Hand-over note: visit to a survey start-up

They map quarries, inspect power lines and want to carry light parcels to sites with no runway. They need an electric unmanned aeroplane that takes off and lands vertically and cruises on a fixed wing. Aircraft are promised to their first users this season. The shape will probably change after those flights, so a change must not scrap costly tooling. After that they expect about 60 a year. It is a mid-priced product: cost counts, but less than the date.

What they ask for:
- Payload of 10 kg, hung below the belly on four 25 mm webbing straps, with at least 180 mm between the hanging points and the ground.
- One hour in the air with the full payload.
- Their permit is written for a nominal span of 3.6 m and 32 kg at take-off, so 22 kg without payload, batteries included.
- It runs on packs they already own: 22.2 V, 18 Ah, 180 A, 183 x 77 x 56 mm, 1.61 kg each. Their ground equipment is for 44.4 V. Packs are changed in the field without tools.
- Losing one pack or its connection in hover must not bring the aircraft down.
- One control on the outside takes the power off every motor.
- It travels in a van. No packed piece may be longer than 2.1 m, and two people rig it with hand tools.
- It works outdoors in sun, dust and light rain, and lands on rough grass at up to 3 g.

Our side: design, assembly and painting are in house, with routers, laser cutters and printers. Regular suppliers cover machining, casting, moulding, sheet metal, composite lay-up, plastics forming and circuit boards.

**Design reasoning**

## Hover sets the power, cruise sets the energy

The parts add up to about 25.7 kg with batteries and leads, so with 10 kg of payload the aircraft lifts off at 35.7 kg. That is over the permit, and I size everything for it. Hover takes 35.7 x 9.81 / 4 = 88 N from each of four rotors. With 635 mm propellers the ideal power is 3.7 kW. At about 58% from battery to air that is 6.4 kW, or 144 A at 44.4 V.

A pure multicopter would need 6.4 kWh for the hour. The customer's packs hold 248 Wh/kg, so that means 26 kg of batteries. The wing has to carry the cruise.

Tilting the lift rotors forward would save the cruise motor. But a lift propeller has 203 mm of pitch, and at its top speed of 6,600 rpm it advances only 22 m/s. I estimate the stall at about 20 m/s, which leaves no useful speed range. So four fixed lift rotors stand on two booms under the wing, and a separate pusher with 305 mm of pitch drives the cruise. Nothing tilts.

The rotors are 1,145 mm apart lengthwise and 970 mm across. The rear discs clear the wing's trailing edge by 90 mm. The payload hangs 30 mm ahead of the rotors' middle.

## Four packs in two strings

Two packs in series give 44.4 V. Four packs hold 4 x 22.2 x 18 = 1,598 Wh. I use 80% and set aside 210 Wh for two minutes of hover. The remaining 1,068 Wh lasts one hour at an estimated 1,070 W. Two packs would last less than half an hour.

The strings run in parallel, each with its own 175 A fuse, plug and solid-state switch. If one drops out, the other carries the 144 A of steady hover. The servo supply is fed from both strings. A two-pole button on the left side holds both switches on; released, it takes the supply off all five motor controllers. Each switch also reports its button contact to the autopilot, which stops all five drives when both contacts are open, in case a switch sticks.

## A wing that comes off at the root

A 3.6 m wing can't travel in one piece, so each panel slides onto a carbon joiner, 30 mm outside and 26 inside, that crosses the fuselage. At 1 g half the weight, 175 N, acts about 0.70 m outboard of the joiner's support. That is 123 N m and 106 MPa. Full rotor thrust, estimated at 150 N each, gives about the same: 300 N x 0.425 m = 128 N m. A 3 g gust asks for about 320 MPa, so the tube has mostly lengthwise plies, and each one gets a proof load of 370 N m before it is fitted. Outboard of the boom the 22 x 18 mm spar takes 61 N m, which is again 106 MPa. At 3 g it needs the same plies and a proof load of 183 N m, neither of them specified yet.

Two plywood webs hang the payload frames directly on the joiner's sleeve, so the payload's weight doesn't pass through the fuselage's top.

## Booms that must not nod

With the rear rotor at 150 N and the front one at 88 N, a boom twists the inner wing by 150 x 0.655 - 88 x 0.490 = 55 N m. Plastic skins 0.6 mm thick would let it turn about 3 degrees, which upsets the hover control. A carbon tube of 50 x 25 x 2 mm with plies at 45 degrees therefore runs from the root to an aluminium rib at the boom. Its shear stress is 55,000 / (2 x 48 x 23 x 2) = 12 MPa, and I estimate half a degree of twist, still to be tested. The motor leads run inside it. At the root an 8 mm pin, 150 mm behind the joiner, takes the twist with about 370 N.

## Skins without moulds

Laminate skins would be lighter. Ten skins on each aircraft make 600 a year, each laid up and cured by hand, in moulds that the first flights may make obsolete. I form polycarbonate over plugs instead: 0.6 mm on foam cores in the wing and tail, 1.5 mm on frames in the fuselage. Part of the excess mass is the price.

Sculpted pieces such as the nose, hatches, tail cone, wing tips and boom fairings are sintered PA12, which needs no tooling. Each aileron is 716 mm long and made in two halves. Nylon grows: 358 mm over 40 K is 1.4 mm, so the end gaps are 3 mm and a hinge eye in the middle locates the surface.

Frames are laser-cut plywood. Notched plywood rails set their stations, so the fuselage needs little jigging. The two frames at the legs are aluminium, as are the milled motor mounts and boom cradles.

## What each drive has in hand

- **Lift rotors:** 1,600 W goes into each drive in hover. At 85% and 5,000 rpm that is 2.6 N m, against 3.2 rated and 5 peak. The propellers sit directly on the motors.
- **Pusher:** about 830 W at the shaft and 5,500 rpm is 1.4 N m, against 3.4 rated.
- **Ailerons:** at 35 m/s and 20 degrees, 750 Pa x 0.716 m x (0.058 m)² x 0.3 = 0.54 N m. The servo gives 1.1 continuously and 2.2 peak through a 1:1 link.
- **Ruddervators:** the same sum gives about 0.2 N m, against 0.7 and 1.4.

## Standing on two legs and a fin

A fin under the tail is the third foot, with a carbon post inside it. The legs carry about 73% of the weight, 128 N each. The toe lies 155 mm outside the socket, so the 35 x 8 mm strip of 7075 aluminium sees 20 N m and 53 MPa at rest, or 160 MPa at 3 g. The alloy yields at about 500. A 3 g landing on one leg alone, 768 N, sets the thickness: it puts 119 N m / 373 mm³ = 319 MPa in the leg and 768 N x 0.165 m / 315 mm³ = 402 MPa in the socket's 8 mm lip, at the upper screw. A 6 mm leg and a 7 mm lip would see 567 and 526 MPa, and bend for good. The thicker pieces cost 0.15 kg, and the legs are (8/6)³ = 2.4 times as stiff as 6 mm ones, so a drop test must show that touchdowns stay within 3 g.

## Leads, assembly and service

The wing's plug mates as the panel slides home; its socket floats 0.75 mm each way. The boom and tail plugs are pushed in by hand on slack leads. Each lift controller lies under its motor in the rotor's wash and unplugs with its slack.

Frames, rails and leads go in before the shells close. Then come legs, trays, tail, wings and batteries, and the propellers last. In the field a thumb screw latches each wing, and three screws hold the tail. Two captive knurled screws free the battery hatch; two straps and two plugs then free the packs.

## Check against the brief

- **Payload 10 kg:** 88 N a rotor against an estimated 150 N; to be tested.
- **Room under the hanging points:** met, 209 mm against 180. The eyes are 46 mm wide for the 25 mm straps.
- **One hour:** 1.0 h by calculation, with no margin. The drag behind the 1,070 W, slung payload included, has to be worked out; then to be tested.
- **Span:** met as a nominal figure, 3.61 m over the tips.
- **Mass:** missed. It is 25.7 kg empty against 22, and 35.7 kg at take-off against 32. Held to 32 kg it carries 6.3 kg. Where the airframe can lose 3.7 kg has to be worked out, first in its skins and printed pieces. Can the permit be raised to 36 kg, or will about 6 kg do until the airframe is lighter?
- **Their packs at 44.4 V, changed without tools:** met, if each pair is wired up with its fuse and plug beforehand.
- **Loss of a string:** steady hover stays within the fuse and pack ratings down to 6,400 / 175 = 36.6 V, hard manoeuvres do not; to be tested with a nearly empty string. The switches must also block current back into a failed pack, which their specification lacks. The power board is common to both strings, so its layout must keep one fault from cutting off both. With one string left, the autopilot must hold all drives together below 175 A and land.
- **Motor stop:** missed while the rotors turn. The button is close behind the front rotor's disc, so the remote stop is then the one to use. The button must move to the left wing's tip, 1 m outside the disc. A way for its two leads past the aileron's servo, contacts for them in the wing's plug and a seat in the winglet have to be worked out. At standstill the button takes the power off every motor while both switches work. If one fails closed, its string stays live and only the autopilot holds the motors still; to be tested, and a second break in each string has to be designed. The moved button, the second breaks and a lighter airframe are not in the model that follows; all three hold up its release, the airframe unless the permit is raised or the smaller payload accepted.
- **Packed length:** met. The limit is 2.1 m and the fuselage is 1.87 m. A wing with its boom and parked propellers is 1.69 x 1.78 m, which is bulky.
- **Rigging:** hand tools suffice; the work of two people is to be tested.
- **3 g landing, sun, dust and rain:** by calculation legs and sockets stay below yield even on one leg alone, at 402 MPa against about 500; the landing and the weather are to be tested.
- **Changes without costly tooling:** met; forming plugs and drilling jigs are what is tied to the shape.
- **First aircraft this season:** no mould to wait for, but the build time is to be tested.
- **Cost:** not costed. The price, and the shop hours for 60 a year, must be worked out before release.

One weakness stays: with four lift rotors, losing one in hover loses the aircraft. A second drive at each boom end would add 2.8 kg. Without it the autopilot's fence must confine every hover to ground closed to people. Can the customer close every parcel site, or must the second drives go in? Until that is answered, this too holds up the release.

design.py (build123d, millimetres) builds the pieces and their assembly, and ends with product, the parts list, where each made piece names the folder of its shop programs. Its other words: bodies: what moves as one, the first standing still; joins: how the copies of a body hold; joints: a tree, each at 0 in the pose drawn; loops: pins that close a linkage; cables: drawn only; order: each copy with the way it comes from, and how far; show: about six seconds of the product at work; carries: the load of its use; yearly: how many are made in a year; spec: the ratings, loads, sizes and flows of such a product; drives: what moves each axis; tools: tool points with their payload; balances: it walks, flies, swims or balances. Part 1 of 4:

FILE: design.py
import functools
import math
from bisect import bisect
from itertools import accumulate

from build123d import *

# Aircraft frame: x toward the left wing tip, y aft, z up, the booms level. STANCE sets it down on its legs and fin.


class Sizes:
    """A named set of sizes."""

    def __init__(self, **sizes):
        self.__dict__.update(sizes)


GLUE, SEAM, BUTT = 0.1, 0.2, 0.08  # bond line; gap between two covers; half the bond line between two formed halves
SHELL, SKIN, PRINTED, COVER = 1.5, 0.6, 1.3, 1.0  # walls: fuselage, wing and tail, boom fairings and fin, servo covers
PLY, FRAME = 4, 6  # plywood: ribs, rails and trays; frames
CLEAR = {2.2: 2.5, 2.9: 3.2, 3: 3.4, 4: 4.5, 5: 5.5}  # clearance holes
PILOT = {2.2: 1.7, 2.9: 2.3}  # for tapping screws
SMA = Sizes(thread=6.35, pitch=0.706, hole=6.5, length=10, wall=3, flats=8, nut=2)  # SMA bulkhead, 1/4-36 UNS

# Fuselage. Rows: y, half width, bottom, top, height of the widest line, fullness above and below it.
FUSELAGE = Sizes(nose=-532, point=1500, draft=3, rows=[
    (-532, 0, 364, 364, 364, 2.0, 2.0),
    (-495, 55, 311, 415, 367, 2.0, 2.0),
    (-385, 93, 282, 471, 390, 2.2, 2.3),
    (-200, 117, 268, 511, 434, 2.3, 2.7),
    (0, 124, 266, 527, 472, 2.4, 2.9),
    (160, 122, 268, 529, 478, 2.4, 2.9),
    (330, 111, 280, 509, 459, 2.4, 2.7),
    (580, 79, 311, 467, 412, 2.3, 2.4),
    (800, 59, 336, 450, 398, 2.2, 2.2),
    (1020, 49, 352, 451, 402, 2.2, 2.2),
    (1240, 42, 368, 451, 409, 2.5, 2.5)])
NOSE_SEAM, SADDLE_FRONT, SADDLE_REAR, HATCH_END, CONE_SEAM, TAIL_END = -385, -45, 333, 628, 970, 1240
SILL = [(NOSE_SEAM, 421), (SADDLE_FRONT, 460), (SADDLE_REAR, 460), (HATCH_END, 428)]  # the shells' upper edge: y, z
PAN = Sizes(front=-5, rear=280, top=312, vents=(-24, 0, 24), vent_y=190)  # belly hatch
TRIM_R, LIP, SPIGOT = 11, 6, 10  # corners of the hatch openings; lips under a hatch's edge; laps inside the shells
NOSE_FRAME, LEG_FRAME, TAIL_FRAME = -371, -216, 800  # stations of the frames
TAIL_WINDOW = (0, 423, 54, 22)  # the tail frame's upper one: x, z, width, height
# Rails, bonded along the shells beside the openings and half-lapped into the frames: y and z in the first and the last frame
RAILS = {"Front sill rail": ((NOSE_FRAME, 411), (24, 445)), "Rear sill rail": ((250, 445), (TAIL_FRAME, 405)), "Chine rail": ((SADDLE_FRONT, 327), (SADDLE_REAR, 327))}
RAIL = Sizes(wide=14, lap=5)
STRIP = Sizes(wide=24, thick=1.5, bond=0.15)  # laps the shells' seam from inside
STRIPS = {"Nose keel strip": (NOSE_FRAME - 3, PAN.front, -1), "Middle keel strip": (PAN.rear, HATCH_END, -1),
          "Tail keel strip": (HATCH_END, CONE_SEAM - 2 * SPIGOT - 1, -1), "Crown strip": (HATCH_END - 3, CONE_SEAM - 2 * SPIGOT - 1, 1)}  # from, to, keel or crown
SLEEVE_WEB = Sizes(x=60, low=440, shoulder=480, top=516, crest=25, tab=(446, 474))  # hangs the ring frames on the wing's sleeve
REAR_LONGERON = Sizes(x=30, z=400, d=12, bore=10, start=SADDLE_REAR - 6, end=CONE_SEAM + 22)
LUG = Sizes(side=18, high=12, under=10, insert=8, tongue=(10, 6), drop=5)  # carries a hatch or a tray; its tongue is bonded into a frame
CAPTIVE = Sizes(under=14, lift=8, retainer=4, neck=3, thread=6)  # the battery hatch's screws: undone, the thread rises into the hatch and stays under a tapped retainer
HATCH_LUGS = [(NOSE_FRAME, 1), (SADDLE_FRONT, -1), (SADDLE_REAR, 1), (HATCH_END, -1)]  # frame, and the way it faces
ANTENNA_Y = (-5, 582)
BLISTER = Sizes(y=314, r=18, proud=6)  # on the crown, ahead of the avionics hatch
PROBE = Sizes(z=416, tip=-556, end=-462, d=6, bore=2, mouth=5)  # takes the pitot pressure only; its coned mouth bears a slanted flow
STATIC = Sizes(y=860, z=416, d=5, flange=(10, 1), hole=1, branch=(12, 10, 6))  # a flush port on each side, where the pressure on the skin is near that of the free air
NIPPLE = Sizes(d=2, long=6)  # for the air hoses
SWITCH = Sizes(y=-24, z=390, d=12, deep=16)  # arming button on the left side
RING = Sizes(x=69, seats=((24, 283), (250, 294)), outer=35, inner=23, wide=10, flat=28, foot=(14, 44, 5), screws=15, rise=16)
RING_RAIL = Sizes(edges=(6, 13), proud=6, gap=1)  # runs along the belly from ring to ring, its edges so far above their seats
RING_BLOCK = (14, 44, 10)  # takes a ring's screws inside a frame
LEG = Sizes(x=72, z=287, splay=30, wide=35, thick=8, top=6, end=325, screws=(17, 39), frame=3)
LEG_SHOE = Sizes(top=302, wall=1.5, toe=252, sole=4, radius=12)
SOCKET = Sizes(lip=8, reach=50, arm=(12, 303, 319), bolts=(20, 56), bolt_z=311, window=(42, 285, 304), window_r=4.5, access=8)
LEG_Y = LEG_FRAME - LEG.frame / 2 - LEG.wide / 2
FRONT_LEG_FRAME = 2 * LEG_Y - LEG_FRAME  # the two leg frames are bonded in with the sockets bolted between them
SIT = 2.6  # degrees nose up on the ground

# Equipment under the hatches
TRAY = Sizes(z=322, wide=154, front=NOSE_FRAME + 3.5, rear=SADDLE_FRONT - 3.5, lug_x=35)
PACK = Sizes(long=183, wide=77, high=56, front=-345, gap=0.1, pad=4, straps=(-300, -188), strap=(20, 1.5))  # foam pads all round take packs up to 187 x 79
BAY = PACK.wide + PACK.gap + PACK.pad  # half the width of the battery bay
STOP = Sizes(posts=(22, 58), high=96, wall=2.5, gusset=17.5, sill=14, tab=30, pad=(34, 84))
FUSE = Sizes(x=68, z=368.5, size=(14, 27, 41), lead=21)  # in the link between the two packs of a string
POWER_SWITCH = Sizes(x=38, z=434, size=(48, 48, 18), ears=56, ear=3.5, socket=12, outlet=-14, poles=20)  # one for each string, on the bay frame; plus is the pole toward -x on both
RACK = Sizes(z=409, wide=116, front=358, rear=602, rails=(372, 590), screw_x=46)
STANDOFF = 10
POWER_BOARD = Sizes(y=-101, size=(140, 76), holes=(132, 68), thick=2.0, inlet_y=-26, outlets=24, outlet_y=28, outlet_pitch=11, sense=(-64, -20))
SERVO_BOARD = Sizes(y=480, size=(110, 88), holes=(102, 80), thick=1.6, feeds=[(-39, -38), (-15, -38)], sense=(17, -38), autopilot=(35, -38),
                    wings=[(49, 0), (-49, 0)], tail=(-22, 38), pusher=(10, 38))
AUTOPILOT = Sizes(y=406, size=(84, 46, 22), pad=5)
RADIO = Sizes(x=27, y=552, size=(44, 52, 13))
AIRSPEED = Sizes(z=368, size=(30, 10, 24))

# Wing and tail panels: x along the span, the trailing edge on y = 0, the chord on z = 0.
# tips: x, y, z, chord, depth, camber and roll of the sections beyond the skins. spars: from, to, outside, bore.
WING_SERVO = Sizes(long=36, thick=15, high=32, shaft=8, lug=7, grams=42, torque=2.2)
TAIL_SERVO = Sizes(long=30, thick=12, high=28, shaft=7, lug=6, grams=27, torque=1.4)
WING = Sizes(name="wing", surface="aileron", end="winglet", place=Pos(160, 332, 486) * Rot(0, 0.8, 0),
             joint=-23, root=0, tip=1570, chord=(365, 212), depth=(49, 25), camber=0.03,
             tips=[(1593, 2, 1, 203, 22, 0.026, 14), (1616, 10, 9, 178, 16, 0.02, 34), (1632, 24, 24, 134, 10, 0.01, 50), (1641, 32, 41, 58, 4, 0, 58)],
             spar_line=((-18, -212, 10.5), (1560, -137, 6.4)), spars=[(-18, 1200, 22, 18), (1100, 1560, 17.9, 16)],
             hinge=(-58, 4.6), nose=8, flap=(792, 1508), eye=1150, throw=20, servo=WING_SERVO,
             ribs=(787, 1513), way=(44, 46))
TAIL = Sizes(name="tail", surface="ruddervator", end="tail tip", place=Pos(0, 1178, 447) * Rot(0, -10.2, 0) * Rot(0, 0, 8),
             joint=-30, root=50, tip=560, chord=(182, 146), depth=(21.5, 18), camber=0,
             tips=[(580, 0, -2, 143, 15, 0, -12), (596, -2, -9, 132, 10, 0, -28), (606, -8, -18, 96, 4, 0, -38)],
             spar_line=((-5, -135, 0), (545, -108, 0)), spars=[(-5, 545, 12, 10)],
             hinge=(-43, 0), nose=6, flap=(92, 518), eye=204, throw=25, servo=TAIL_SERVO,
             ribs=(87, 523), way=(30, 26))
LINK = Sizes(long=44, arm=19, thick=2.5, pin=2, bore=2.03, offset=14, rod=3, clevis=15, fork=6)  # servo arm, pushrod and horn: a parallelogram
HINGE = Sizes(rod=4, bore=4.05, eye=4.5, wide=4, play=0.4, cove=5, web=13, gap=3)  # reamed bores; the middle eye locates the surface, which grows into its end gaps
CORE = Sizes(edge=-16, sole=0.62, play=0.3, corner=5, lead=9)  # rigid foam under the skins
# Channels lighten the wing's three cores, and one of them takes the servo's lead: y of each at a core's two ends
CHANNEL = Sizes(wide=24, crown=4, lanes=[[(-334, -310), (-290, -280), (-106, -106), (-76, -76), (-46, -46)],
                                         [(-302, -262), (-264, -232), (-226, -202), (-163, -138), (-132, -108), (-101, -78), (-70, -48)],
                                         [(-252, -195), (-210, -166), (-135, -98)]])
BREATHER = Sizes(x=40, y=-289, r=10, proud=2, hole=2)  # vents the channels; its dome keeps running water off the hole
SERVO_FRAME, SERVO_COVER, COVER_SCREWS, SERVO_BAY = (-78, 18), (-75, 15), (-70.5, 10.5), (-66, -35)  # along the span, from the servo's arm
ARM_SLOT = (23, LINK.thick + 2.5)  # the servo's arm swings in it, through the cover and the tail's frame
COVER_PAD = 0.8  # stiffens a servo cover from inside, and locates it
COVER_BOSS = Sizes(d=6, high=3, slot=1.2)  # under each of its screws; the outer one's hole and seat are slotted along the span
CUT_R = 2.5  # corners routed in the skins
JOINER = Sizes(y=85, z=491.3, d=30, bore=26, sleeve=32, reach=496, stop=496.5)  # carries the wing's bending across the fuselage
WING_PIN = Sizes(y=235, z=493, d=8, long=40)  # takes the wing's twist
PIN_SEAT = Sizes(size=(18, 14, 12), slot=(10, 8.05))  # holds the pin in height only
# Closes the inner wing against the boom's pitching: plies at 45 degrees, bonded into root and boom rib. The leads run inside it
TORQUE_TUBE = Sizes(y=-154, z=5.5, roll=3, wide=50, high=25, wall=2, corner=3, start=-12, trim=10)
LATCH = Sizes(y=-245, z=36.2, screws=(-33, -12), wide=14, thick=2)
AERIAL = Sizes(x=-32, y=-72, z=-8, d=12, long=115)
TAIL_SEAT = Sizes(z=434, front=990, rear=1184, screw_y=1050, screw_z=460, peg_y=1152, room=(50, 46, 17), rear_screws=(24, 1136, 440))  # the tail unit stands on it
FIN = Sizes(rows=[(385, 1216, 200, 25), (345, 1201, 172, 22), (290, 1194, 156, 20), (190, 1191, 136, 17), (78, 1187, 108, 14)], sole=(52, 1186, 102, 13))  # z, trailing edge, chord, depth
FIN_POST = Sizes(y=1122, d=10, foot=66, top=433, seats=(77, 170, 260), drains=(1102, 1148))  # takes a sideways landing into the tail cone

# Booms: y as on the aircraft, the tube's axis on z = 0.
BOOM = Sizes(nose=-500, point=808, draft=0, x=326, drop=39.5, seams=(-333, -30, 345, 668), rows=[
    (-500, 0, 9, 9, 9, 2.0, 2.0),
    (-484, 18, -3, 16, 8, 2.6, 2.2),
    (-450, 27, -13, 17, 6, 3.4, 2.4),
    (-405, 30, -17, 17, 4, 3.8, 2.6),
    (-335, 27, -20, 17, 2, 3.8, 2.8),
    (-200, 24, -20, 19, 0, 3.0, 2.8),
    (-100, 24, -20, 27, 2, 2.6, 2.8),
    (0, 24, -20, 49, 8, 2.6, 2.8),
    (160, 24, -20, 54, 10, 2.8, 2.8),
    (330, 24, -20, 35, 5, 2.6, 2.8),
    (480, 24, -20, 21, 1, 3.0, 2.8),
    (670, 27, -20, 17, 2, 3.8, 2.8),
    (740, 30, -18, 17, 4, 3.8, 2.6),
    (786, 22, -10, 17, 6, 3.2, 2.4),
    (808, 0, 8, 8, 8, 2.0, 2.0)])
BOOM_TUBE = Sizes(d=30, bore=27, slot=(18, 50), slot_y=91)
BOOM_INLET = Sizes(y=-62, size=(22, 52))
BOOM_RIB = Sizes(thick=10, front=-292, rear=-76, bolts=((-278, -10.5), (-85, -4.5)), seat=12, thread=15, keel=(-196, -122, -13), outlet=(5, 24, 4))  # outlet: middle and width of the skin's opening round keel and leads, and its margin
CRADLE = Sizes(long=16, r=18, foot=17.5, neck=12, grip=8, bore=10.05, guide=(10, 9, 35))
ROTOR_Y = (-405, 740)
MOUNT = Sizes(wide=38, top=18, plate=7, nose=-27, ears=(-22, 56), sunk=(8, 2.5), collar=(62, 70), collar_r=13, foot=17, spigot=105, bore=20, bore_z=-2.5, hole=16, side_screw=6, dowel=(88, 4, 8), air=(46, 64))
ESC = Sizes(long=68, wide=31, high=18, holes=78, ear=(10, 2))  # motor controller
LIFT_MOTOR = Sizes(bell=80, stator=72, stack=18, base=52, foot=5, high=32, seat=6.5, bolts=40, shaft=12, bearing=(21, 5), poles=24)
PUSHER_MOTOR = Sizes(bell=63, stator=53, stack=35, base=50, foot=7.5, high=58, seat=8.5, bolts=30, shaft=10, bearing=(19, 5), poles=12)
HUB = Sizes(d=36, bolts=23, stub=(10, 8), plate=(32, 2))
LIFT_PROP = Sizes(d=635, pitch=203, hub=10, chords=((0.04, 20), (0.12, 30), (0.22, 53), (0.35, 62), (0.55, 54), (0.75, 40), (0.92, 25), (1, 11)))
PUSHER_PROP = Sizes(d=483, pitch=305, hub=16, chords=((0.05, 22), (0.14, 28), (0.25, 39), (0.4, 46), (0.55, 44), (0.75, 35), (0.92, 22), (1, 11)))
ROTORS = {"front left": (-1, -6), "rear left": (1, 8), "front right": (1, -10), "rear right": (-1, -3)}  # hand (1 anticlockwise), degrees off the boom as parked
PUSHER = Sizes(y=1234, z=409, blade=52)
FIREWALL = Sizes(thick=3, screws=26, tongue=(34, 96), bend_z=-25, radius=3, relief=3, vents=20, way=(28, 26, 12))

# Plugs and sockets: their section, the length of each body, the plug's nose and the socket's wall round it
GRIP = 0.03  # the contacts stand so much closer than the nose, on each side
BATTERY_PLUG = Sizes(wide=44, high=18, plug=30, nose=10, wall=2.1)
# Mates as the wing is pushed home. Both halves bear on the floor of a recess by their ears; the socket floats on two bushes
WING_PLUG = Sizes(y=178, z=493, wide=54, high=16, plug=10, socket=18, nose=9, wall=2, pins=(-19, -14, -9, 9, 14, 19), screws=33, ear=6, flange=3, floors=(6, 7))
FLOAT_BUSH = Sizes(d=4.5, play=0.75, end_play=0.2, head=(8, 0.8))
# The socket is screwed under the boom rib's keel, and the plug is pushed in by hand while the boom hangs below the wing
BOOM_PLUG = Sizes(y=128, wide=34, high=10, plug=14, socket=24, nose=8, wall=1.2, pins=(14, 10, 6, -6, -10, -14), screws=(12, 20), grip=6, thread=7, drop=100)
# In line at each controller: in the bore of a lift motor's mount, and beside the fin's post. It comes out with the controller
ESC_PLUG = Sizes(wide=17, high=8, plug=14, socket=20, nose=8, wall=1, pins=(4.5, 0, -4.5), lift_y=82, pusher=(15, 1100, 395))
# On loose leads, pushed in by hand before the tail is set down; the tail's centre then keeps it from backing out
TAIL_PLUG = Sizes(y=1096, wide=22, high=10, plug=12, socket=12, nose=6, wall=2, screws=15, ear=4, flange=1.5)
SERVO_PLUG = Sizes(wide=10, high=4, plug=10, socket=10, nose=6, wall=0.7)  # on edge in the bay beside each servo

SOLE_Y = LEG_Y + LEG.wide / 2 + LEG_SHOE.wall + GLUE
STANCE = Pos(0, SOLE_Y, 0) * Rot(-SIT, 0, 0) * Pos(0, -SOLE_Y, 0)
BOOM_IN_WING = Pos(BOOM.x, -WING.place.position.Y, -BOOM.drop)
ROOT_X = WING.place.position.X + WING.joint


# ---------------------------------------------------------------- plain bodies and places

def block(x0, x1, y0, y1, z0, z1):
    return Solid.make_box(x1 - x0, y1 - y0, z1 - z0, Plane((x0, y0, z0)))


def rod(start, end, d):
    run = Vector(end) - Vector(start)
    return Solid.make_cylinder(d / 2, run.length, Plane(start, z_dir=run))


def side_cut(corners, radius=0, rounded=()):
    """All that lies behind an outline (y, z) seen from the side; the corners listed in rounded get the radius."""
    face = Face(Wire.make_polygon([(-200, y, z) for y, z in corners]))
    if rounded:
        face = face.fillet_2d(radius, [v for v in face.vertices() if any(math.dist((v.Y, v.Z), corners[k]) < 0.001 for k in rounded)])
    return Solid.extrude(face, (400, 0, 0))


def jack_pocket(seat):
    """The hole for an SMA bulkhead under a seat, and the hexagon that keeps it from turning."""
    corner = Vector((SMA.flats / 2 + 0.2) / math.cos(math.pi / 6), 0, -SMA.wall)
    hexagon = Face(Wire.make_polygon([corner.rotate(Axis.Z, 60 * k) for k in range(6)]))
    return seat * (Solid.extrude(hexagon, (0, 0, -5)) + rod((0, 0, -SMA.wall - 1), (0, 0, 0), SMA.hole))


def facing(point, direction):
    return Plane(point, z_dir=direction).location


def other(place):
    """The same place on the right side."""
    p = Plane(place)
    return Plane((-p.origin.X, p.origin.Y, p.origin.Z), (p.x_dir.X, -p.x_dir.Y, -p.x_dir.Z), (-p.z_dir.X, p.z_dir.Y, p.z_dir.Z)).location


def mirrored(left):
    with BuildPart() as right:
        mirror(left, Plane.YZ)
    return right.part


def on_circle(d):
    """Four screws on the diagonals of a bolt circle."""
    return [(d / 2 * math.cos(math.radians(a)), d / 2 * math.sin(math.radians(a))) for a in (45, 135, 225, 315)]


def corners(size):
    return [(x * size[0] / 2, y * size[1] / 2) for y in (-1, 1) for x in (-1, 1)]


# ---------------------------------------------------------------- lofted hulls: fuselage and booms

def hull_turn(hull, y):
    """The run along a hull, in a measure that keeps its ends round."""
    return math.acos(1 - 2 * (y - hull.nose) / (hull.point - hull.nose))


@functools.cache
def hull_row(hull, y):
    """Half width, bottom, top, widest line and fullness at y, on cubic splines through the rows."""
    knots = [hull_turn(hull, row[0]) for row in hull.rows]
    k = min(bisect(knots, hull_turn(hull, y)), len(knots) - 1) - 1
    step = knots[k + 1] - knots[k]
    t, row = (hull_turn(hull, y) - knots[k]) / step, []
    for v in list(zip(*hull.rows))[1:]:
        bend = [0.0] * len(v)
        for i in 20 * list(range(1, len(v) - 1)):
            a, b = knots[i] - knots[i - 1], knots[i + 1] - knots[i]
            bend[i] = (6 * ((v[i + 1] - v[i]) / b - (v[i] - v[i - 1]) / a) - a * bend[i - 1] - b * bend[i + 1]) / (2 * (a + b))
        row.append(v[k] * (1 - t) + v[k + 1] * t - step ** 2 * t * (1 - t) * ((2 - t) * bend[k] + (1 + t) * bend[k + 1]) / 6)
    return row


@functools.cache
def hull_quarter(hull, y, up, count=8):
    """Points (x, z) and normals of a section, evenly from the keel or crown to the widest line. It leans in by the draft."""
    half, bottom, top, mid, above, below = hull_row(hull, y)
    high, power = (top - mid, above) if up > 0 else (mid - bottom, below)
    fine = []
    for k in range(401):
        s, c = math.sin(k * math.pi / 800), abs(math.cos(k * math.pi / 800))
        r = (s ** power + c ** power) ** (-1 / power)
        fine.append((half * r * s, mid + up * r * c * (high - math.tan(math.radians(hull.draft)) * half * r * s)))
    run, points = [0, *accumulate(map(math.dist, fine, fine[1:]))], []
    for k in range(count + 1):
        i = min(bisect(run, run[-1] * k / count), 400) - 1
        (x0, z0), (x1, z1), step = fine[i], fine[i + 1], run[i + 1] - run[i]
        t = (run[-1] * k / count - run[i]) / step
        normal = (1, 0) if k == count else (up * (z0 - z1) / step, up * (x1 - x0) / step)
        points.append((x0 + t * (x1 - x0), z0 + t * (z1 - z0), *normal))
    return points


def hull_edge(hull, y, up, inset=0.0, thick=0.0):
    """A quarter of the section at y, inset square to the skin; with thick, one that a plate so thick fits in."""
    points, normals = [], []
    for (x, z, nx, nz), (xa, za, *_) in zip(hull_quarter(hull, y, up), hull_quarter(hull, y - 0.05, up)):
        slope = ((x - xa) * nx + (z - za) * nz) / 0.05
        step = inset * math.hypot(1, slope) + abs(slope) * thick / 2
        points.append(Vector(x - nx * step, y, z - nz * step) if points else Vector(0, y, z - step / nz))
        normals.append(Vector(up * nz, 0, -up * nx))
    pace = sum((b - a).length for a, b in zip(points, points[1:])) / (len(points) - 1)
    return Edge.make_spline(points, [normals[0] * pace, normals[-1] * pace], parameters=list(range(len(points))), scale=False)


def hull_wire(hull, y, inset=0.0, thick=0.0):
    upper, lower = (hull_edge(hull, y, up, inset, thick) for up in (1, -1))
    return Wire([upper, lower, lower.mirror(Plane.YZ), upper.mirror(Plane.YZ)])


def hull_stations(hull, y0, y1):
    """Where a loft takes its sections: evenly along the outline, so closer together round a nose."""
    fine = [y0 + (y1 - y0) * (1 - math.cos(k * math.pi / 60)) / 2 for k in range(61)]
    outline = [(y, hull_row(hull, y)[0]) for y in fine]
    run = [0, *accumulate(map(math.dist, outline, outline[1:]))]
    ends = min(outline[0][1], outline[-1][1]) < outline[30][1] * 0.6 and y1 - y0 < 200
    count = 16 if ends else max(round((hull_turn(hull, y1) - hull_turn(hull, y0)) / 0.06), 4)
    stations = [y0]
    for k in range(1, count):
        i = bisect(run, run[-1] * k / count) - 1
        stations.append(fine[i] + (fine[i + 1] - fine[i]) * (run[-1] * k / count - run[i]) / (run[i + 1] - run[i]))
    return stations + [y1]


@functools.cache
def hull_body(hull, y0, y1, inset=0.0):
    return Solid.make_loft([hull_wire(hull, y, inset) for y in hull_stations(hull, y0, y1)])


def crown(y):
    return hull_row(FUSELAGE, y)[2]


def flank(y, z, inset=0.0):
    """How far out the fuselage's skin, or a face so far inside it, lies at y and z."""
    points = []
    for up in (1, -1):
        for (x, high, nx, nz), (xa, za, *_) in zip(hull_quarter(FUSELAGE, y, up, 100), hull_quarter(FUSELAGE, y - 0.05, up, 100)):
            step = inset * math.hypot(1, ((x - xa) * nx + (high - za) * nz) / 0.05)
            points.append((high - nz * step, x - nx * step))
    points.sort()
    k = min(max(bisect(points, (z,)), 1), len(points) - 1)
    (z0, x0), (z1, x1) = points[k - 1], points[k]
    return max(x0 + (x1 - x0) * (z - z0) / (z1 - z0), 0)


def sill(y):
    k = min(max(bisect(SILL, (y,)), 1), len(SILL) - 1)
    (y0, z0), (y1, z1) = SILL[k - 1], SILL[k]
    return z0 + (z1 - z0) * (y - y0) / (y1 - y0)


def above_sill(y0, y1, lift, top=600, round_end=0):
    return side_cut([(y0, sill(y0) + lift), (y1, sill(y1) + lift), (y1, top), (y0, top)], round_end, [1] if round_end else [])


def belly_cut(gap):
    y0, y1, top = PAN.front + gap, PAN.rear - gap, PAN.top - gap
    return side_cut([(y0, 230), (y1, 230), (y1, top), (y0, top)], TRIM_R - gap, [2, 3])


# ---------------------------------------------------------------- aerofoils: wing, tail, fin and blades

def foil_point(chord, depth, camber, u, inset=0.0):
    """A point on a NACA four-digit section whose trailing edge is two skins thick: u runs from -1 below, round the nose, to 1 above."""
    def skin(u):
        f = u * u
        half = 5 * depth * (0.2969 * abs(u) - 0.126 * f - 0.3516 * f ** 2 + 0.2843 * f ** 3 - 0.1036 * f ** 4) + SKIN * f
        rise = camber * chord * (f * (0.8 - f) / 0.16 if f < 0.4 else (1 - f) * (f + 0.2) / 0.36)
        return Vector(0, chord * (f - 1), rise + math.copysign(half, u))
    along = (skin(u + 1e-6) - skin(u - 1e-6)).normalized()
    return skin(u) + Vector(0, along.Z, -along.Y) * inset


def foil_edge(foil, u0, u1, inset=0.0, count=12):
    at = lambda k: foil_point(*foil, u0 + (u1 - u0) * k / count, inset)
    ends = [(at(k + 0.001) - at(k - 0.001)) / 0.002 for k in (0, count)]
    return Edge.make_spline([at(k) for k in range(count + 1)], ends, parameters=list(range(count + 1)), scale=False)


def closed(*edges):
    """The edges in turn, each joined to the next by a straight line."""
    return Wire([e for a, b in zip(edges, edges[1:] + edges[:1]) for e in (a, Edge.make_line(a @ 1, b @ 0))])


def foil_wire(foil, inset=0.0, fore=None, aft=0.0):
    """The section on x = 0, between y = fore (or its nose) and y = aft."""
    last = math.sqrt(1 + aft / foil[0])
    if fore is None:
        return closed(foil_edge(foil, -last, last, inset, 24))
    first = math.sqrt(1 + fore / foil[0])
    return closed(foil_edge(foil, -last, -first, inset, 6), foil_edge(foil, first, last, inset, 6))


def panel_foil(panel, x):
    t = max(x, panel.joint) / panel.tip
    return (*(a + (b - a) * t for a, b in (panel.chord, panel.depth)), panel.camber)


def panel_height(panel, x, y, side, inset=0.0):
    foil = panel_foil(panel, x)
    return foil_point(*foil, side * math.sqrt(1 + y / foil[0]), inset).Z


def panel_middle(panel, x, y):
    return (panel_height(panel, x, y, 1) + panel_height(panel, x, y, -1)) / 2


def panel_body(panel, x0, x1, inset=0.0, fore=None, aft=0.0):
    return Solid.make_loft([Pos(X=x) * foil_wire(panel_foil(panel, x), inset, fore, aft) for x in (x0, x1)], ruled=True)


def spar_at(panel, x):
    a, b = map(Vector, panel.spar_line)
    return a + (b - a) * ((x - a.X) / (b.X - a.X))


def spar_d(panel, x):
    return next(d for _, end, d, _ in panel.spars if x < end)


def way_at(panel, x):
    """The middle of the cable way behind the spar."""
    y = spar_at(panel, x).Y + panel.way[0]
    return Vector(x, y, panel_middle(panel, x, y))


def in_wing(x, y, z):
    return (WING.place.inverse() * Pos(x, y, z)).position


def servo_at(panel):
    """Where the servo's axis meets its arm."""
    return Vector(panel.eye - LINK.offset, panel.hinge[0] - LINK.long, panel.hinge[1])


def servo_lugs(panel):
    s, at = panel.servo, servo_at(panel)
    return [(at.X - 3 - s.high / 2, at.Y + y) for y in (s.shaft - s.long - s.lug / 2, s.shaft + s.lug / 2)]


def servo_hatch(panel):
    """Middle and size of the opening under the servo."""
    s, at = panel.servo, servo_at(panel)
    return (at.X + sum(SERVO_COVER) / 2, at.Y + s.shaft - s.long / 2), (SERVO_COVER[1] - SERVO_COVER[0], s.long + 2 * s.lug + 5)


def cover_screws(panel):
    y = servo_hatch(panel)[0][1] - 10
    return [Vector(x, y, panel_height(panel, x, y, -1) - 0.6) for x in (servo_at(panel).X + dx for dx in COVER_SCREWS)]


def skin_openings(panel, side):
    """Middle and size of each opening routed in a skin: the control surface's cove, and below, the servo and the boom."""
    cove = panel.hinge[0] - HINGE.cove
    openings = [((sum(panel.flap) / 2, cove / 2 + 5), (panel.flap[1] - panel.flap[0] + 2 * HINGE.gap, 10 - cove))]
    if side < 0:
        openings.append(servo_hatch(panel))
    if side < 0 and panel is WING:
        openings += [((BOOM.x, y), (20, 20)) for y, _ in BOOM_RIB.bolts]
        (fore, aft, _), (x, wide, margin) = BOOM_RIB.keel, BOOM_RIB.outlet
        openings.append(((BOOM.x + x, (fore + aft) / 2), (wide, aft - fore + 2 * margin)))
    return openings


# ---------------------------------------------------------------- fuselage

def on_flank(size):
    """Square to the left side's skin."""
    y, z = size.y, size.z
    normal = (2, flank(y - 1, z) - flank(y + 1, z), flank(y, z - 1) - flank(y, z + 1))
    return facing((flank(y, z), y, z), normal)


def hatch_lug(frame_y, way):
    """The middle of a lug's top face."""
    under = CAPTIVE.under if (frame_y, way) in HATCH_LUGS[:2] else LUG.under
    return Vector(0, frame_y + way * (FRAME + LUG.side) / 2, round(crown(frame_y)) - under)


def antenna_seat(y):
    return Vector(0, y, round(crown(y)) + 2)


@functools.cache
def fuselage_half():
    def section(y):
        outer, inner = ([hull_edge(FUSELAGE, y, up, inset) for up in (1, -1)] for inset in (0, SHELL))
        return Wire([*outer, *inner, *(Edge.make_line(a @ 0, b @ 0) for a, b in zip(outer, inner))])

    wide, low, high = SOCKET.window
    with BuildPart() as shell:
        add(Solid.make_loft([section(y) for y in hull_stations(FUSELAGE, NOSE_SEAM + SEAM, CONE_SEAM - SEAM)]))
        add(side_cut([(NOSE_SEAM - 20, sill(NOSE_SEAM - 20)), *SILL[1:], (HATCH_END, 600), (NOSE_SEAM - 20, 600)], TRIM_R, [3]), mode=Mode.SUBTRACT)
        add(belly_cut(0), mode=Mode.SUBTRACT)
        with BuildSketch(Plane.YZ):  # the leg socket comes through here
            with Locations((LEG_Y, (low + high) / 2)):
                RectangleRounded(wide, high - low, SOCKET.window_r)
        extrude(amount=130, mode=Mode.SUBTRACT)
        with Locations(on_flank(STATIC)):
            Cylinder(STATIC.d / 2 + GLUE / 2, 10, mode=Mode.SUBTRACT)
    return shell.part


def make_left_fuselage_shell():
    with BuildPart() as shell:
        add(fuselage_half())
        with Locations(on_flank(SWITCH)):
            Cylinder(SWITCH.d / 2 + 0.25, 10, mode=Mode.SUBTRACT)
    return shell.part


def make_right_fuselage_shell():
    return mirrored(fuselage_half())


def make_nose_cap():
    with BuildPart() as cap:
        add(hull_body(FUSELAGE, FUSELAGE.nose + 0.1, NOSE_SEAM))
        add(hull_body(FUSELAGE, NOSE_SEAM - 3, NOSE_SEAM + SPIGOT, SHELL + SEAM))
        add(hull_body(FUSELAGE, FUSELAGE.nose + 5, NOSE_SEAM - 6, SHELL), mode=Mode.SUBTRACT)
        add(hull_body(FUSELAGE, NOSE_SEAM - 10, NOSE_SEAM + SPIGOT + 2, 2 * SHELL + SEAM), mode=Mode.SUBTRACT)
        add(rod((0, -497, PROBE.z), (0, PROBE.end - 8, PROBE.z), PROBE.d + 4))  # sleeve of the airspeed probe
        add(rod((0, PROBE.tip, PROBE.z), (0, PROBE.end, PROBE.z), PROBE.d + 2 * GLUE), mode=Mode.SUBTRACT)
    return cap.part


def hatch(y0, y1, lugs, round_end=0, antennas=(), captive=False):
    """A cover above the sill, with a lip inside each shell and a sunk screw over each lug."""
    def lip_section(y):
        x, z = min(flank(y, sill(y) - down) for down in (0, LIP)) - SHELL - 0.6, sill(y)
        return Wire.make_polygon([(x, y, z - LIP), (x, y, z + 2), (x - SHELL, y, z + 2), (x - SHELL, y, z - LIP)])

    stock = functools.partial(hull_body, FUSELAGE, y0 - 5, y1 + 5)
    lip = Solid.make_loft([lip_section(y0 + 24 + (y1 - y0 - 48) * k / 8) for k in range(9)])
    with BuildPart() as cover:
        add(stock() & above_sill(y0 + SEAM, y1 - SEAM, SEAM, round_end=round_end))
        add(stock(SHELL) & above_sill(y0 - 2, y1 + 2, 4), mode=Mode.SUBTRACT)
        add(stock(2 * SHELL + 0.3), mode=Mode.SUBTRACT)
        for end, way in ((y0, 1), (y1, -1)):  # the rim stops short of the frames
            add(stock(SHELL + 0.05) & block(-200, 200, *sorted((end - way * 3, end + way * 20)), 400, 470), mode=Mode.SUBTRACT)
        add([lip, lip.mirror(Plane.YZ)])
        for seat in (hatch_lug(*lug) for lug in lugs):
            add(rod(seat, seat + (0, 0, 40), 13) & stock(SHELL / 2))
            add(rod(seat + (0, 0, CAPTIVE.lift + CAPTIVE.retainer if captive else PLY), seat + (0, 0, 40), 8.6), mode=Mode.SUBTRACT)
            add(rod(seat, seat + (0, 0, 40), CLEAR[4]), mode=Mode.SUBTRACT)
            if captive:  # heat-set insert M4, through which the screw's neck slides
                add(rod(seat + (0, 0, CAPTIVE.lift), seat + (0, 0, 40), 5), mode=Mode.SUBTRACT)
        for seat in map(antenna_seat, antennas):
            add(rod(seat - (0, 0, SMA.wall + 3), seat, 28))
            add(jack_pocket(Pos(seat)), mode=Mode.SUBTRACT)
    return cover.part


def make_battery_hatch():
    """It is undone and lifted by its two captive knurled screws."""
    return hatch(NOSE_SEAM, SADDLE_FRONT, HATCH_LUGS[:2], captive=True)


def make_avionics_hatch():
    return hatch(SADDLE_REAR, HATCH_END, HATCH_LUGS[2:], TRIM_R, ANTENNA_Y[1:])


def make_wing_saddle():
    """The fuselage's top between the hatches, with the wing's two root stubs and a lap inside each shell."""
    def lap_section(y):
        z = sill(y)
        x = min(flank(y, z - down, SHELL + GLUE) for down in (0, SPIGOT))
        outline = [(0, -SPIGOT), (0, 2 * SEAM), (0.9, 2 * SEAM), (0.9, 4), (-SHELL, 4), (-SHELL, -SPIGOT)]
        return Wire.make_polygon([(x + out, y, z + up) for out, up in outline])

    def pockets(size, wide, high, x0, x1):
        pocket = block(x0, x1, size.y - wide / 2, size.y + wide / 2, size.z - high / 2, size.z + high / 2)
        return [pocket, pocket.mirror(Plane.YZ)]

    stations, clear = (SADDLE_FRONT, *(y for y, _ in RING.seats), SADDLE_REAR), FRAME / 2 + 0.5
    laps = [Solid.make_loft([lap_section(a + clear + (b - a - 2 * clear) * k / 4) for k in range(5)]) for a, b in zip(stations, stations[1:])]
    face, sides = WING.joint - SEAM, lambda body: [WING.place * body, (WING.place * body).mirror(Plane.YZ)]
    across = lambda size, d, x0, x1: [rod((s * x0, size.y, size.z), (s * x1, size.y, size.z), d) for s in (1, -1)]
    latch, aerial = Vector(LATCH.screws[0], LATCH.y, LATCH.z), Vector(AERIAL.x, AERIAL.y, AERIAL.z)
    seat, plug, (wide, high, deep) = antenna_seat(ANTENNA_Y[0]), WING_PLUG, PIN_SEAT.size
    span, room, floor = 2 * (plug.screws + plug.ear), 2 * (FLOAT_BUSH.play + SEAM), ROOT_X - plug.floors[1]
    with BuildPart() as saddle:
        add(hull_body(FUSELAGE, SADDLE_FRONT - 5, SADDLE_REAR + 5) & above_sill(SADDLE_FRONT, SADDLE_REAR, SEAM))
        add(sides(panel_body(WING, -118, face)))
        with Locations((0, BLISTER.y, crown(BLISTER.y) + BLISTER.proud - BLISTER.r)):
            Sphere(BLISTER.r, rotation=(90, 0, 0))
        add(hull_body(FUSELAGE, SADDLE_FRONT - 5, SADDLE_REAR + 5, SHELL), mode=Mode.SUBTRACT)
        for x1, inset, fore, aft in ((-46, SHELL, -352, -20), (face - 4, 2.2, -350, -272), (face - 4, 2.2, -222, -108), (face - 2, 2.2, -86, -36)):
            add(sides(panel_body(WING, -112 if inset == SHELL else -50, x1, inset, fore, aft)), mode=Mode.SUBTRACT)
        add(across(JOINER, JOINER.sleeve + 4, ROOT_X - 45, ROOT_X - 5))
        add(pockets(WING_PIN, wide + 6, high + 5, ROOT_X - 26, ROOT_X - 5))
        add(pockets(plug, span + 6, plug.high + 6, ROOT_X - plug.socket, ROOT_X - 3))  # the wing socket's back stop
        add([*laps, *(lap.mirror(Plane.YZ) for lap in laps)])
        add(sides(block(latch.X - 8, face, latch.Y - 8, latch.Y + 8, latch.Z - 6, latch.Z)))
        add(sides(rod(aerial, aerial + (0, 0, SMA.wall + 2), AERIAL.d + 2)))
        add(rod(seat - (0, 0, SMA.wall + 2), seat, 30))
        add(across(JOINER, JOINER.sleeve + 2 * GLUE, 0, ROOT_X + 5), mode=Mode.SUBTRACT)
        add(across(WING_PIN, WING_PIN.d + 3, ROOT_X - 30, ROOT_X + 5), mode=Mode.SUBTRACT)
        add(pockets(WING_PIN, wide + 2 * GLUE, high + 2 * GLUE, ROOT_X - 0.5 - deep, ROOT_X + 5), mode=Mode.SUBTRACT)
        add(sides(Pos(face, latch.Y, latch.Z) * Rot(0, 15, 0) * block(-4, 2, -9, 9, -0.8, 2)), mode=Mode.SUBTRACT)  # the latch rides up here
        add(pockets(plug, plug.wide + room, plug.high + room, ROOT_X - 40, ROOT_X + 5), mode=Mode.SUBTRACT)
        add(pockets(plug, span + room, plug.high + room, floor, ROOT_X + 5), mode=Mode.SUBTRACT)
        add([rod((s * (ROOT_X - 40), y, plug.z), (s * ROOT_X, y, plug.z), PILOT[2.9]) for s in (1, -1) for y in (plug.y - plug.screws, plug.y + plug.screws)], mode=Mode.SUBTRACT)
        add(sides(rod(latch - (0, 0, LUG.insert + 2), latch, 5)), mode=Mode.SUBTRACT)
        add([*sides(jack_pocket(Pos(aerial) * Rot(180, 0, 0))), jack_pocket(Pos(seat))], mode=Mode.SUBTRACT)
    return saddle.part


def make_pin_seat():
    """Bonded into the saddle with the wing pushed home on the joiner; its mouth lies on z = 0."""
    wide, high, deep = PIN_SEAT.size
    with BuildPart() as seat:
        with BuildSketch():
            Rectangle(wide, high)
            SlotOverall(*PIN_SEAT.slot, mode=Mode.SUBTRACT)
        extrude(amount=-deep)
        chamfer(seat.faces().sort_by(Axis.Z)[-1].inner_wires()[0].edges(), 0.8)
    return seat.part


def seam_strip(name):
    y0, y1, up = STRIPS[name]
    stock = functools.partial(hull_body, FUSELAGE, y0 - 5, y1 + 5)
    with BuildPart() as strip:
        add(stock(SHELL + STRIP.bond) & block(-STRIP.wide / 2, STRIP.wide / 2, y0 + SEAM, y1 - SEAM, *sorted((400, 400 + up * 200))))
        add(stock(SHELL + STRIP.bond + STRIP.thick), mode=Mode.SUBTRACT)
    return strip.part


def make_nose_keel_strip():
    return seam_strip("Nose keel strip")


def make_middle_keel_strip():
    return seam_strip("Middle keel strip")


def make_tail_keel_strip():
    return seam_strip("Tail keel strip")


def make_crown_strip():
    return seam_strip("Crown strip")


def ring_seats():
    return [Vector(s * RING.x, y, z) for s in (1, -1) for y, z in RING.seats]


def make_belly_hatch():
    """Closes the payload bay; the rings' screws hold it."""
    stock = functools.partial(hull_body, FUSELAGE, PAN.front - 5, PAN.rear + 5)
    around = lambda at, wide, long, z0, z1: block(at.X - wide / 2, at.X + wide / 2, at.Y - long / 2, at.Y + long / 2, at.Z + z0, at.Z + z1)
    wide, long, _ = RING.foot
    screws = [seat + (0, dy, 0) for seat in ring_seats() for dy in (-RING.screws, RING.screws)]
    with BuildPart() as pan:
        add(stock() & belly_cut(SEAM))
        add(stock(SHELL), mode=Mode.SUBTRACT)
        for seat in ring_seats():
            add(around(seat, 2 * RING.outer + 2, RING.wide + 5, -30, 2) & stock(SHELL / 2))
            add(around(seat, wide + 5, long + 5, -30, 7) & stock(SHELL / 3))
        add([around(seat, wide, long, 0, 6) for seat in ring_seats()])
        add([rod(at + (0, 0, 5), at + (0, 0, RING.rise), 11) for at in screws])
        for seat in ring_seats():
            half = Vector(0, RING.wide / 2 + 0.3, 0)
            add(rod(seat - (0, 0, RING.flat) - half, seat - (0, 0, RING.flat) + half, 2 * RING.outer + 0.6) & around(seat, 90, 30, -40, 0), mode=Mode.SUBTRACT)
        add([around(seat, wide + 0.6, long + 0.6, -30, 0) for seat in ring_seats()], mode=Mode.SUBTRACT)
        add([rod(at, at + (0, 0, RING.rise), CLEAR[4]) for at in screws], mode=Mode.SUBTRACT)
        with BuildSketch(Plane.XY.offset(250)):  # cooling air for the equipment, which leaves through the firewall
            with Locations(*[(x, PAN.vent_y) for x in PAN.vents]):
                SlotOverall(50, 8, rotation=90)
        extrude(amount=40, mode=Mode.SUBTRACT)
    return pan.part


def make_payload_ring():
    wide, long, thick = RING.foot
    with BuildPart() as ring:
        with BuildSketch(Plane.XZ):
            with Locations((0, -RING.flat)):
                Circle(RING.outer)
                Circle(RING.inner, mode=Mode.SUBTRACT)
        extrude(amount=RING.wide / 2, both=True)
        fillet(ring.edges().filter_by(GeomType.CIRCLE), 4)
        split(bisect_by=Plane.XY, keep=Keep.BOTTOM)
        with BuildSketch():
            RectangleRounded(wide, long, 4)
            with GridLocations(0, 2 * RING.screws, 1, 2):
                Circle(CLEAR[4] / 2, mode=Mode.SUBTRACT)
        extrude(amount=-thick)
    return ring.part


@functools.cache
def make_left_ring_rail():
    (front, low), (rear, high) = RING.seats

    def section(y):
        seat = low + (high - low) * (y - front) / (rear - front)
        a, b = (Vector(flank(y, seat + up, -2 * GLUE), y, seat + up) for up in RING_RAIL.edges)
        out = Vector(0, 1, 0).cross(b - a).normalized() * RING_RAIL.proud
        return Wire.make_polygon([a, b, b + out - (b - a) / 8, a + out + (b - a) / 8])

    y0, y1 = front + RING.wide / 2 + RING_RAIL.gap, rear - RING.wide / 2 - RING_RAIL.gap
    with BuildPart() as bar:
        add(Solid.make_loft([section(y0 + (y1 - y0) * k / 6) for k in range(7)]))
    return bar.part


def make_right_ring_rail():
    return mirrored(make_left_ring_rail())


def make_ring_block():
    with BuildPart() as bar:
        Box(*RING_BLOCK, align=(Align.CENTER, Align.CENTER, Align.MIN))
        with Locations((0, 0, RING_BLOCK[2])):
            with GridLocations(0, 2 * RING.screws, 1, 2):
                Hole(4 / 2)  # M4
    return bar.part


def fin_wire(z, edge, chord, depth, inset=0.0):
    cell = (-0.9 * chord, -0.15 * chord) if inset else (None, 0)
    return Pos(0, edge, z) * Rot(0, 90, 0) * foil_wire((chord, depth, 0), inset, *cell)


def rear_tail_screws(z):
    x, y, _ = TAIL_SEAT.rear_screws
    return [Vector(s * x, y, z) for s in (1, -1)]


def make_tail_cone():
    """The fuselage's end with the ventral fin, the tail's seat and the firewall's bosses."""
    seat, tube, wall = TAIL_SEAT, REAR_LONGERON, PUSHER.y - FIREWALL.thick
    filler = hull_body(FUSELAGE, CONE_SEAM + 1, TAIL_END - 1, SHELL / 2)
    screws = [Vector(x, wall, PUSHER.z + z) for x, z in corners((2 * FIREWALL.screws,) * 2)]
    post, keel = FIN_POST, hull_row(FUSELAGE, FIN_POST.y)[1]
    plug, plug_screws = TAIL_PLUG, [Vector(s * TAIL_PLUG.screws, TAIL_PLUG.y, seat.z) for s in (1, -1)]
    post_seats = [block(-20, 20, post.y - 8, post.y + 8, z, z + 12) for z in post.seats]
    with BuildPart() as cone:
        add(hull_body(FUSELAGE, CONE_SEAM, TAIL_END))
        add(hull_body(FUSELAGE, CONE_SEAM - 2 * SPIGOT, CONE_SEAM + 2, SHELL + SEAM))
        add(Solid.make_loft([fin_wire(*row) for row in FIN.rows]))
        add(hull_body(FUSELAGE, CONE_SEAM + 4, TAIL_END + 2, SHELL), mode=Mode.SUBTRACT)
        add(hull_body(FUSELAGE, CONE_SEAM - 2 * SPIGOT - 2, CONE_SEAM + 1, 2 * SHELL + SEAM), mode=Mode.SUBTRACT)
        add(Solid.make_loft([fin_wire(*row, PRINTED) for row in FIN.rows]) - post_seats, mode=Mode.SUBTRACT)
        add(filler & block(-40, 40, post.y - 8, post.y + 8, keel - 5, keel + 10))  # bridges the keel round the fin's post
        add(filler & block(-60, 60, seat.screw_y - 4, seat.screw_y + 4, seat.z - 18, seat.z - 1))  # rib under the tail's screw
        add(filler & block(-60, 60, seat.front - 3, seat.rear + 3, seat.z - 2.5, 470))
        add(block(-60, 60, seat.front, seat.rear, seat.z, 470), mode=Mode.SUBTRACT)
        add([rod((0, y, seat.z - 15), (0, y, seat.z - 1), 16) for y in (seat.screw_y, post.y, seat.peg_y)])
        add(filler & block(-60, 60, seat.rear_screws[1] - 6, seat.rear_screws[1] + 6, seat.z - 12, seat.z - 1))  # rib under its two rear screws
        add([rod(at - (0, 0, LUG.insert + 2), at, 5) for at in rear_tail_screws(seat.z)], mode=Mode.SUBTRACT)
        add(rod((0, post.y, post.foot), (0, post.y, seat.z), post.d + 2 * GLUE), mode=Mode.SUBTRACT)
        add([rod(at - (0, 10, 0), at, 13.5) & filler for at in screws])
        add([rod((x, CONE_SEAM + 2, tube.z), (x, tube.end + 3, tube.z), tube.d + 5) for x in (-tube.x, tube.x)])
        add([rod((x, CONE_SEAM, tube.z), (x, tube.end + GLUE, tube.z), tube.d + 2 * GLUE) for x in (-tube.x, tube.x)], mode=Mode.SUBTRACT)
        add([rod(at - (0, 8, 0), at, 4) for at in screws], mode=Mode.SUBTRACT)
        add(rod((0, seat.screw_y, seat.z - 12), (0, seat.screw_y, seat.z), 6), mode=Mode.SUBTRACT)
        add(rod((0, seat.peg_y, seat.z - 12), (0, seat.peg_y, seat.z), WING_PIN.d + 2 * GLUE), mode=Mode.SUBTRACT)
        add([rod(at - (0, 0, 8), at - (0, 0, 1), 6) for at in plug_screws])
        add([rod(at - (0, 0, 8), at, PILOT[2.2]) for at in plug_screws], mode=Mode.SUBTRACT)
        with Locations((0, plug.y, seat.z)):
            Box(plug.wide + 2 * SEAM, plug.high + 2 * SEAM, 8, mode=Mode.SUBTRACT)
        with BuildSketch(Plane.XZ.offset(-CONE_SEAM - 6)):  # cable ways through the front wall
            with Locations((0, 422)):
                SlotOverall(44, 20)
            with Locations((0, 375)):
                SlotOverall(44, 26)
        extrude(amount=8, mode=Mode.SUBTRACT)
    return cone.part


def make_fin_shoe():
    """The rear foot; it takes the wear, and its sole lies on the ground."""
    z, *foil = FIN.rows[-1]
    with BuildPart() as shoe:
        add(Solid.make_loft([fin_wire(*FIN.sole), fin_wire(z, *foil)], ruled=True))
        split(bisect_by=Plane(STANCE.inverse()), keep=Keep.TOP)
        with Locations((0, FIN_POST.y, z)):
            Hole(FIN_POST.d / 2 + GLUE, z - FIN_POST.foot + GLUE)
        with Locations(*[(0, y, z) for y in FIN_POST.drains]):  # rain that gets into the fuselage leaves here
            Hole(3 / 2)
    return shoe.part


def frame_stations():
    """y and thickness of every frame."""
    plywood = (NOSE_FRAME, SADDLE_FRONT, *(y for y, _ in RING.seats), SADDLE_REAR, HATCH_END, TAIL_FRAME)
    return {**{y: FRAME for y in plywood}, LEG_FRAME: LEG.frame, FRONT_LEG_FRAME: LEG.frame}


def rail_slope(name):
    (y0, z0), (y1, z1) = RAILS[name]
    return math.atan2(z1 - z0, y1 - y0)


def rail_at(name, y):
    """x of the rail's outer edge, and z of its middle."""
    y0, z0 = RAILS[name][0]
    z = z0 + (y - y0) * math.tan(rail_slope(name))
    return min(flank(y, z + up, SHELL + GLUE / 2) for up in (-PLY / 2, PLY / 2)), z


def rail_place(name):
    return Pos(0, *RAILS[name][0]) * Rot(math.degrees(rail_slope(name)), 0, 0)


def rail(name):
    """The left rail, flat about z = 0; its notches set the frames' stations."""
    (y0, _), (y1, _) = RAILS[name]
    stretch, lean = 1 / math.cos(rail_slope(name)), PLY * abs(math.tan(rail_slope(name)))
    stations = [y0 - FRAME / 2 + (y1 - y0 + FRAME) * k / 10 for k in range(11)]
    with BuildPart() as strip:
        with BuildSketch():
            with BuildLine():
                outer, inner = (Spline(*[(rail_at(name, y)[0] - inward, (y - y0) * stretch) for y in stations]) for inward in (0, RAIL.wide))
                Line(outer @ 0, inner @ 0)
                Line(outer @ 1, inner @ 1)
            make_face()
            for y, thick in frame_stations().items():
                if y0 <= y <= y1:
                    with Locations((rail_at(name, y)[0] - RAIL.wide + RAIL.lap, (y - y0) * stretch)):
                        Rectangle(RAIL.wide, thick * stretch + lean + GLUE, align=(Align.MAX, Align.CENTER), mode=Mode.SUBTRACT)
        extrude(amount=PLY / 2, both=True)
    return strip.part


def make_front_sill_rail():
    return rail("Front sill rail")


def make_rear_sill_rail():
    return rail("Rear sill rail")


def make_chine_rail():
    return rail("Chine rail")


def lug_seats():
    """The middle of each lug's top face, its frame and the way it faces: four for the hatches, four for the battery tray."""
    under_tray = [(Vector(s * TRAY.lug_x, y + way * (FRAME + LUG.side) / 2, TRAY.z), y, way) for y, way in HATCH_LUGS[:2] for s in (1, -1)]
    return [(hatch_lug(y, way), y, way) for y, way in HATCH_LUGS] + under_tray

def frame(y, windows, floor=None, holes=(), slots=()):
    """A bulkhead on y = 0, notched for rails and strips. windows, slots: x, z, width, height, on both sides where x isn't 0."""
    thick = frame_stations()[y]
    outline, under_strip = (Face(Plane.XZ.to_local_coords(Pos(Y=-y) * hull_wire(FUSELAGE, y, inset, thick))) for inset in (SHELL + GLUE / 2, SHELL + STRIP.bond + STRIP.thick + GLUE))
    seams = {up for y0, y1, up in STRIPS.values() if y0 <= y <= y1}
    notches = [(Pos(0, 400 + up * 100) * Face.make_rect(STRIP.wide + 1, 200)) - under_strip for up in seams]
    slots = [*slots, *((abs(at.X), at.Z - LUG.drop, *LUG.tongue) for at, station, _ in lug_seats() if station == y)]
    for name, ((y0, _), (y1, _)) in RAILS.items():
        if y0 <= y <= y1:
            (x, z), slope = rail_at(name, y), rail_slope(name)
            slots.append((x + RAIL.lap, z, 2 * RAIL.wide, PLY / math.cos(slope) + thick * abs(math.tan(slope))))
    with BuildPart() as plate:
        with BuildSketch(Plane.XZ):
            add(outline)
            for notch in notches:
                add(notch, mode=Mode.SUBTRACT)
            if floor:
                with Locations((0, floor)):
                    Rectangle(300, 100, align=(Align.CENTER, Align.MAX), mode=Mode.SUBTRACT)
            for x, z, wide, high in windows:
                with Locations(*{(x, z), (-x, z)}):
                    RectangleRounded(wide, high, min(20, 0.4 * min(wide, high)), mode=Mode.SUBTRACT)
            for x, z, d in holes:
                with Locations((x, z), (-x, z)):
                    Circle(d / 2, mode=Mode.SUBTRACT)
            for x, z, wide, high in slots:
                with Locations(*{(x, z), (-x, z)}):
                    Rectangle(wide + 2 * GLUE, high + 2 * GLUE, mode=Mode.SUBTRACT)
        extrude(amount=thick / 2, both=True)
    return plate.part


def bolt_holes(d):
    """In line with the leg sockets' bolts."""
    return [(x, SOCKET.bolt_z, d) for x in SOCKET.bolts]


def longeron_holes():
    return [(REAR_LONGERON.x, REAR_LONGERON.z, REAR_LONGERON.d + 2 * GLUE)]


def make_nose_frame():
    return frame(NOSE_FRAME, [(0, 424, 104, 44), (46, 362, 44, 56)])


def leg_frame(y):
    """One of the pair that takes the legs' drag as a couple; the packs lie between its horns."""
    top = rail_at("Front sill rail", y)[1] + 8
    with BuildPart() as plate:
        add(frame(y, [(0, 290, 70, 18)], holes=bolt_holes(CLEAR[5])))
        with BuildSketch(Plane.XZ):
            half = [(BAY - 3, TRAY.z), (BAY, TRAY.z + 3), (BAY, top - 6), (BAY + 6, top), (200, top), (200, 600)]
            Polygon(*half, *((-x, z) for x, z in reversed(half)), align=None)
        extrude(amount=LEG.frame, both=True, mode=Mode.SUBTRACT)
    return plate.part


def make_leg_frame():
    return leg_frame(LEG_FRAME)


def make_front_leg_frame():
    return leg_frame(FRONT_LEG_FRAME)


def switch_screws():
    return [(side * POWER_SWITCH.x + s * POWER_SWITCH.ears / 2, POWER_SWITCH.z) for side in (1, -1) for s in (1, -1)]


def make_bay_frame():
    """A driver reaches the leg sockets' bolts through it."""
    with BuildPart() as plate:
        add(frame(SADDLE_FRONT, [(0, 372, 148, 68), (0, 479, 110, 28), (0, 288, 80, 18), (94, 420, 22, 96)], holes=bolt_holes(SOCKET.access)))
        add([rod((x, -FRAME, z), (x, FRAME, z), PILOT[2.9]) for x, z in switch_screws()], mode=Mode.SUBTRACT)
    return plate.part


def ring_frame(y, seat, holes=()):
    low, high = SLEEVE_WEB.tab
    windows = [(0, (seat + 465) / 2, 148, 385 - seat), (0, 468, 92, 56), (90, 462, 24, 48)]
    slots = [(RING.x, seat + RING.rise + RING_BLOCK[2] / 2, RING_BLOCK[0], RING_BLOCK[2]), (SLEEVE_WEB.x, (low + high) / 2, FRAME, high - low)]
    return frame(y, windows, seat + 8, holes, slots)


def make_front_ring_frame():
    return ring_frame(*RING.seats[0], bolt_holes(SOCKET.access))


def make_rear_ring_frame():
    return ring_frame(*RING.seats[1])


def make_sleeve_web():
    """Takes the wing's lift from the sleeve, and is tenoned into both ring frames."""
    w, (front, _), (rear, _) = SLEEVE_WEB, *RING.seats
    y0, y1 = front + FRAME / 2, rear - FRAME / 2
    with BuildPart() as plate:
        with BuildSketch(Plane.YZ):
            Polygon((y0, w.low), (y1, w.low), (y1, w.shoulder), (2 * JOINER.y - y0, w.shoulder), (JOINER.y + w.crest, w.top), (JOINER.y - w.crest, w.top), (y0, w.shoulder), align=None)
            with Locations(*[(y, sum(w.tab) / 2) for y in (front, rear)]):
                Rectangle(FRAME, w.tab[1] - w.tab[0])
            with Locations((JOINER.y, JOINER.z)):
                Circle(JOINER.sleeve / 2 + GLUE, mode=Mode.SUBTRACT)
        extrude(amount=FRAME / 2, both=True)
    return plate.part


def make_avionics_frame():
    return frame(SADDLE_REAR, [(0, 448, 150, 60), (0, 347, 124, 70)], holes=longeron_holes())


def make_hatch_frame():
    return frame(HATCH_END, [(0, 424, 84, 24), (0, 361, 80, 48)], holes=longeron_holes())


def make_tail_frame():
    return frame(TAIL_FRAME, [TAIL_WINDOW, (0, 370, 56, 34)], holes=longeron_holes())


def make_frame_lug():
    with BuildPart() as lug:
        Box(LUG.side, LUG.side, LUG.high, align=(Align.CENTER, Align.CENTER, Align.MAX))
        chamfer(lug.edges().filter_by(Axis.Z), 1)
        with Locations((0, -LUG.side / 2, -LUG.drop)):
            Box(LUG.tongue[0], FRAME - 0.5, LUG.tongue[1], align=(Align.CENTER, Align.MAX, Align.CENTER))
        chamfer(lug.edges().group_by(Axis.Y)[0], 0.6)
        Hole(5 / 2)  # heat-set insert M4
    return lug.part


def board_holes(board):
    return [(x, board.y + y) for x, y in corners(board.holes)]


def battery_stops():
    """The middle of each stop's foot, with y toward the packs."""
    return [Pos(0, PACK.front - PACK.pad, TRAY.z + PLY), Pos(0, PACK.front + PACK.long + PACK.pad, TRAY.z + PLY) * Rot(0, 0, 180)]


def stop_posts():
    return [s * sum(STOP.posts) / 2 for s in (1, -1)]
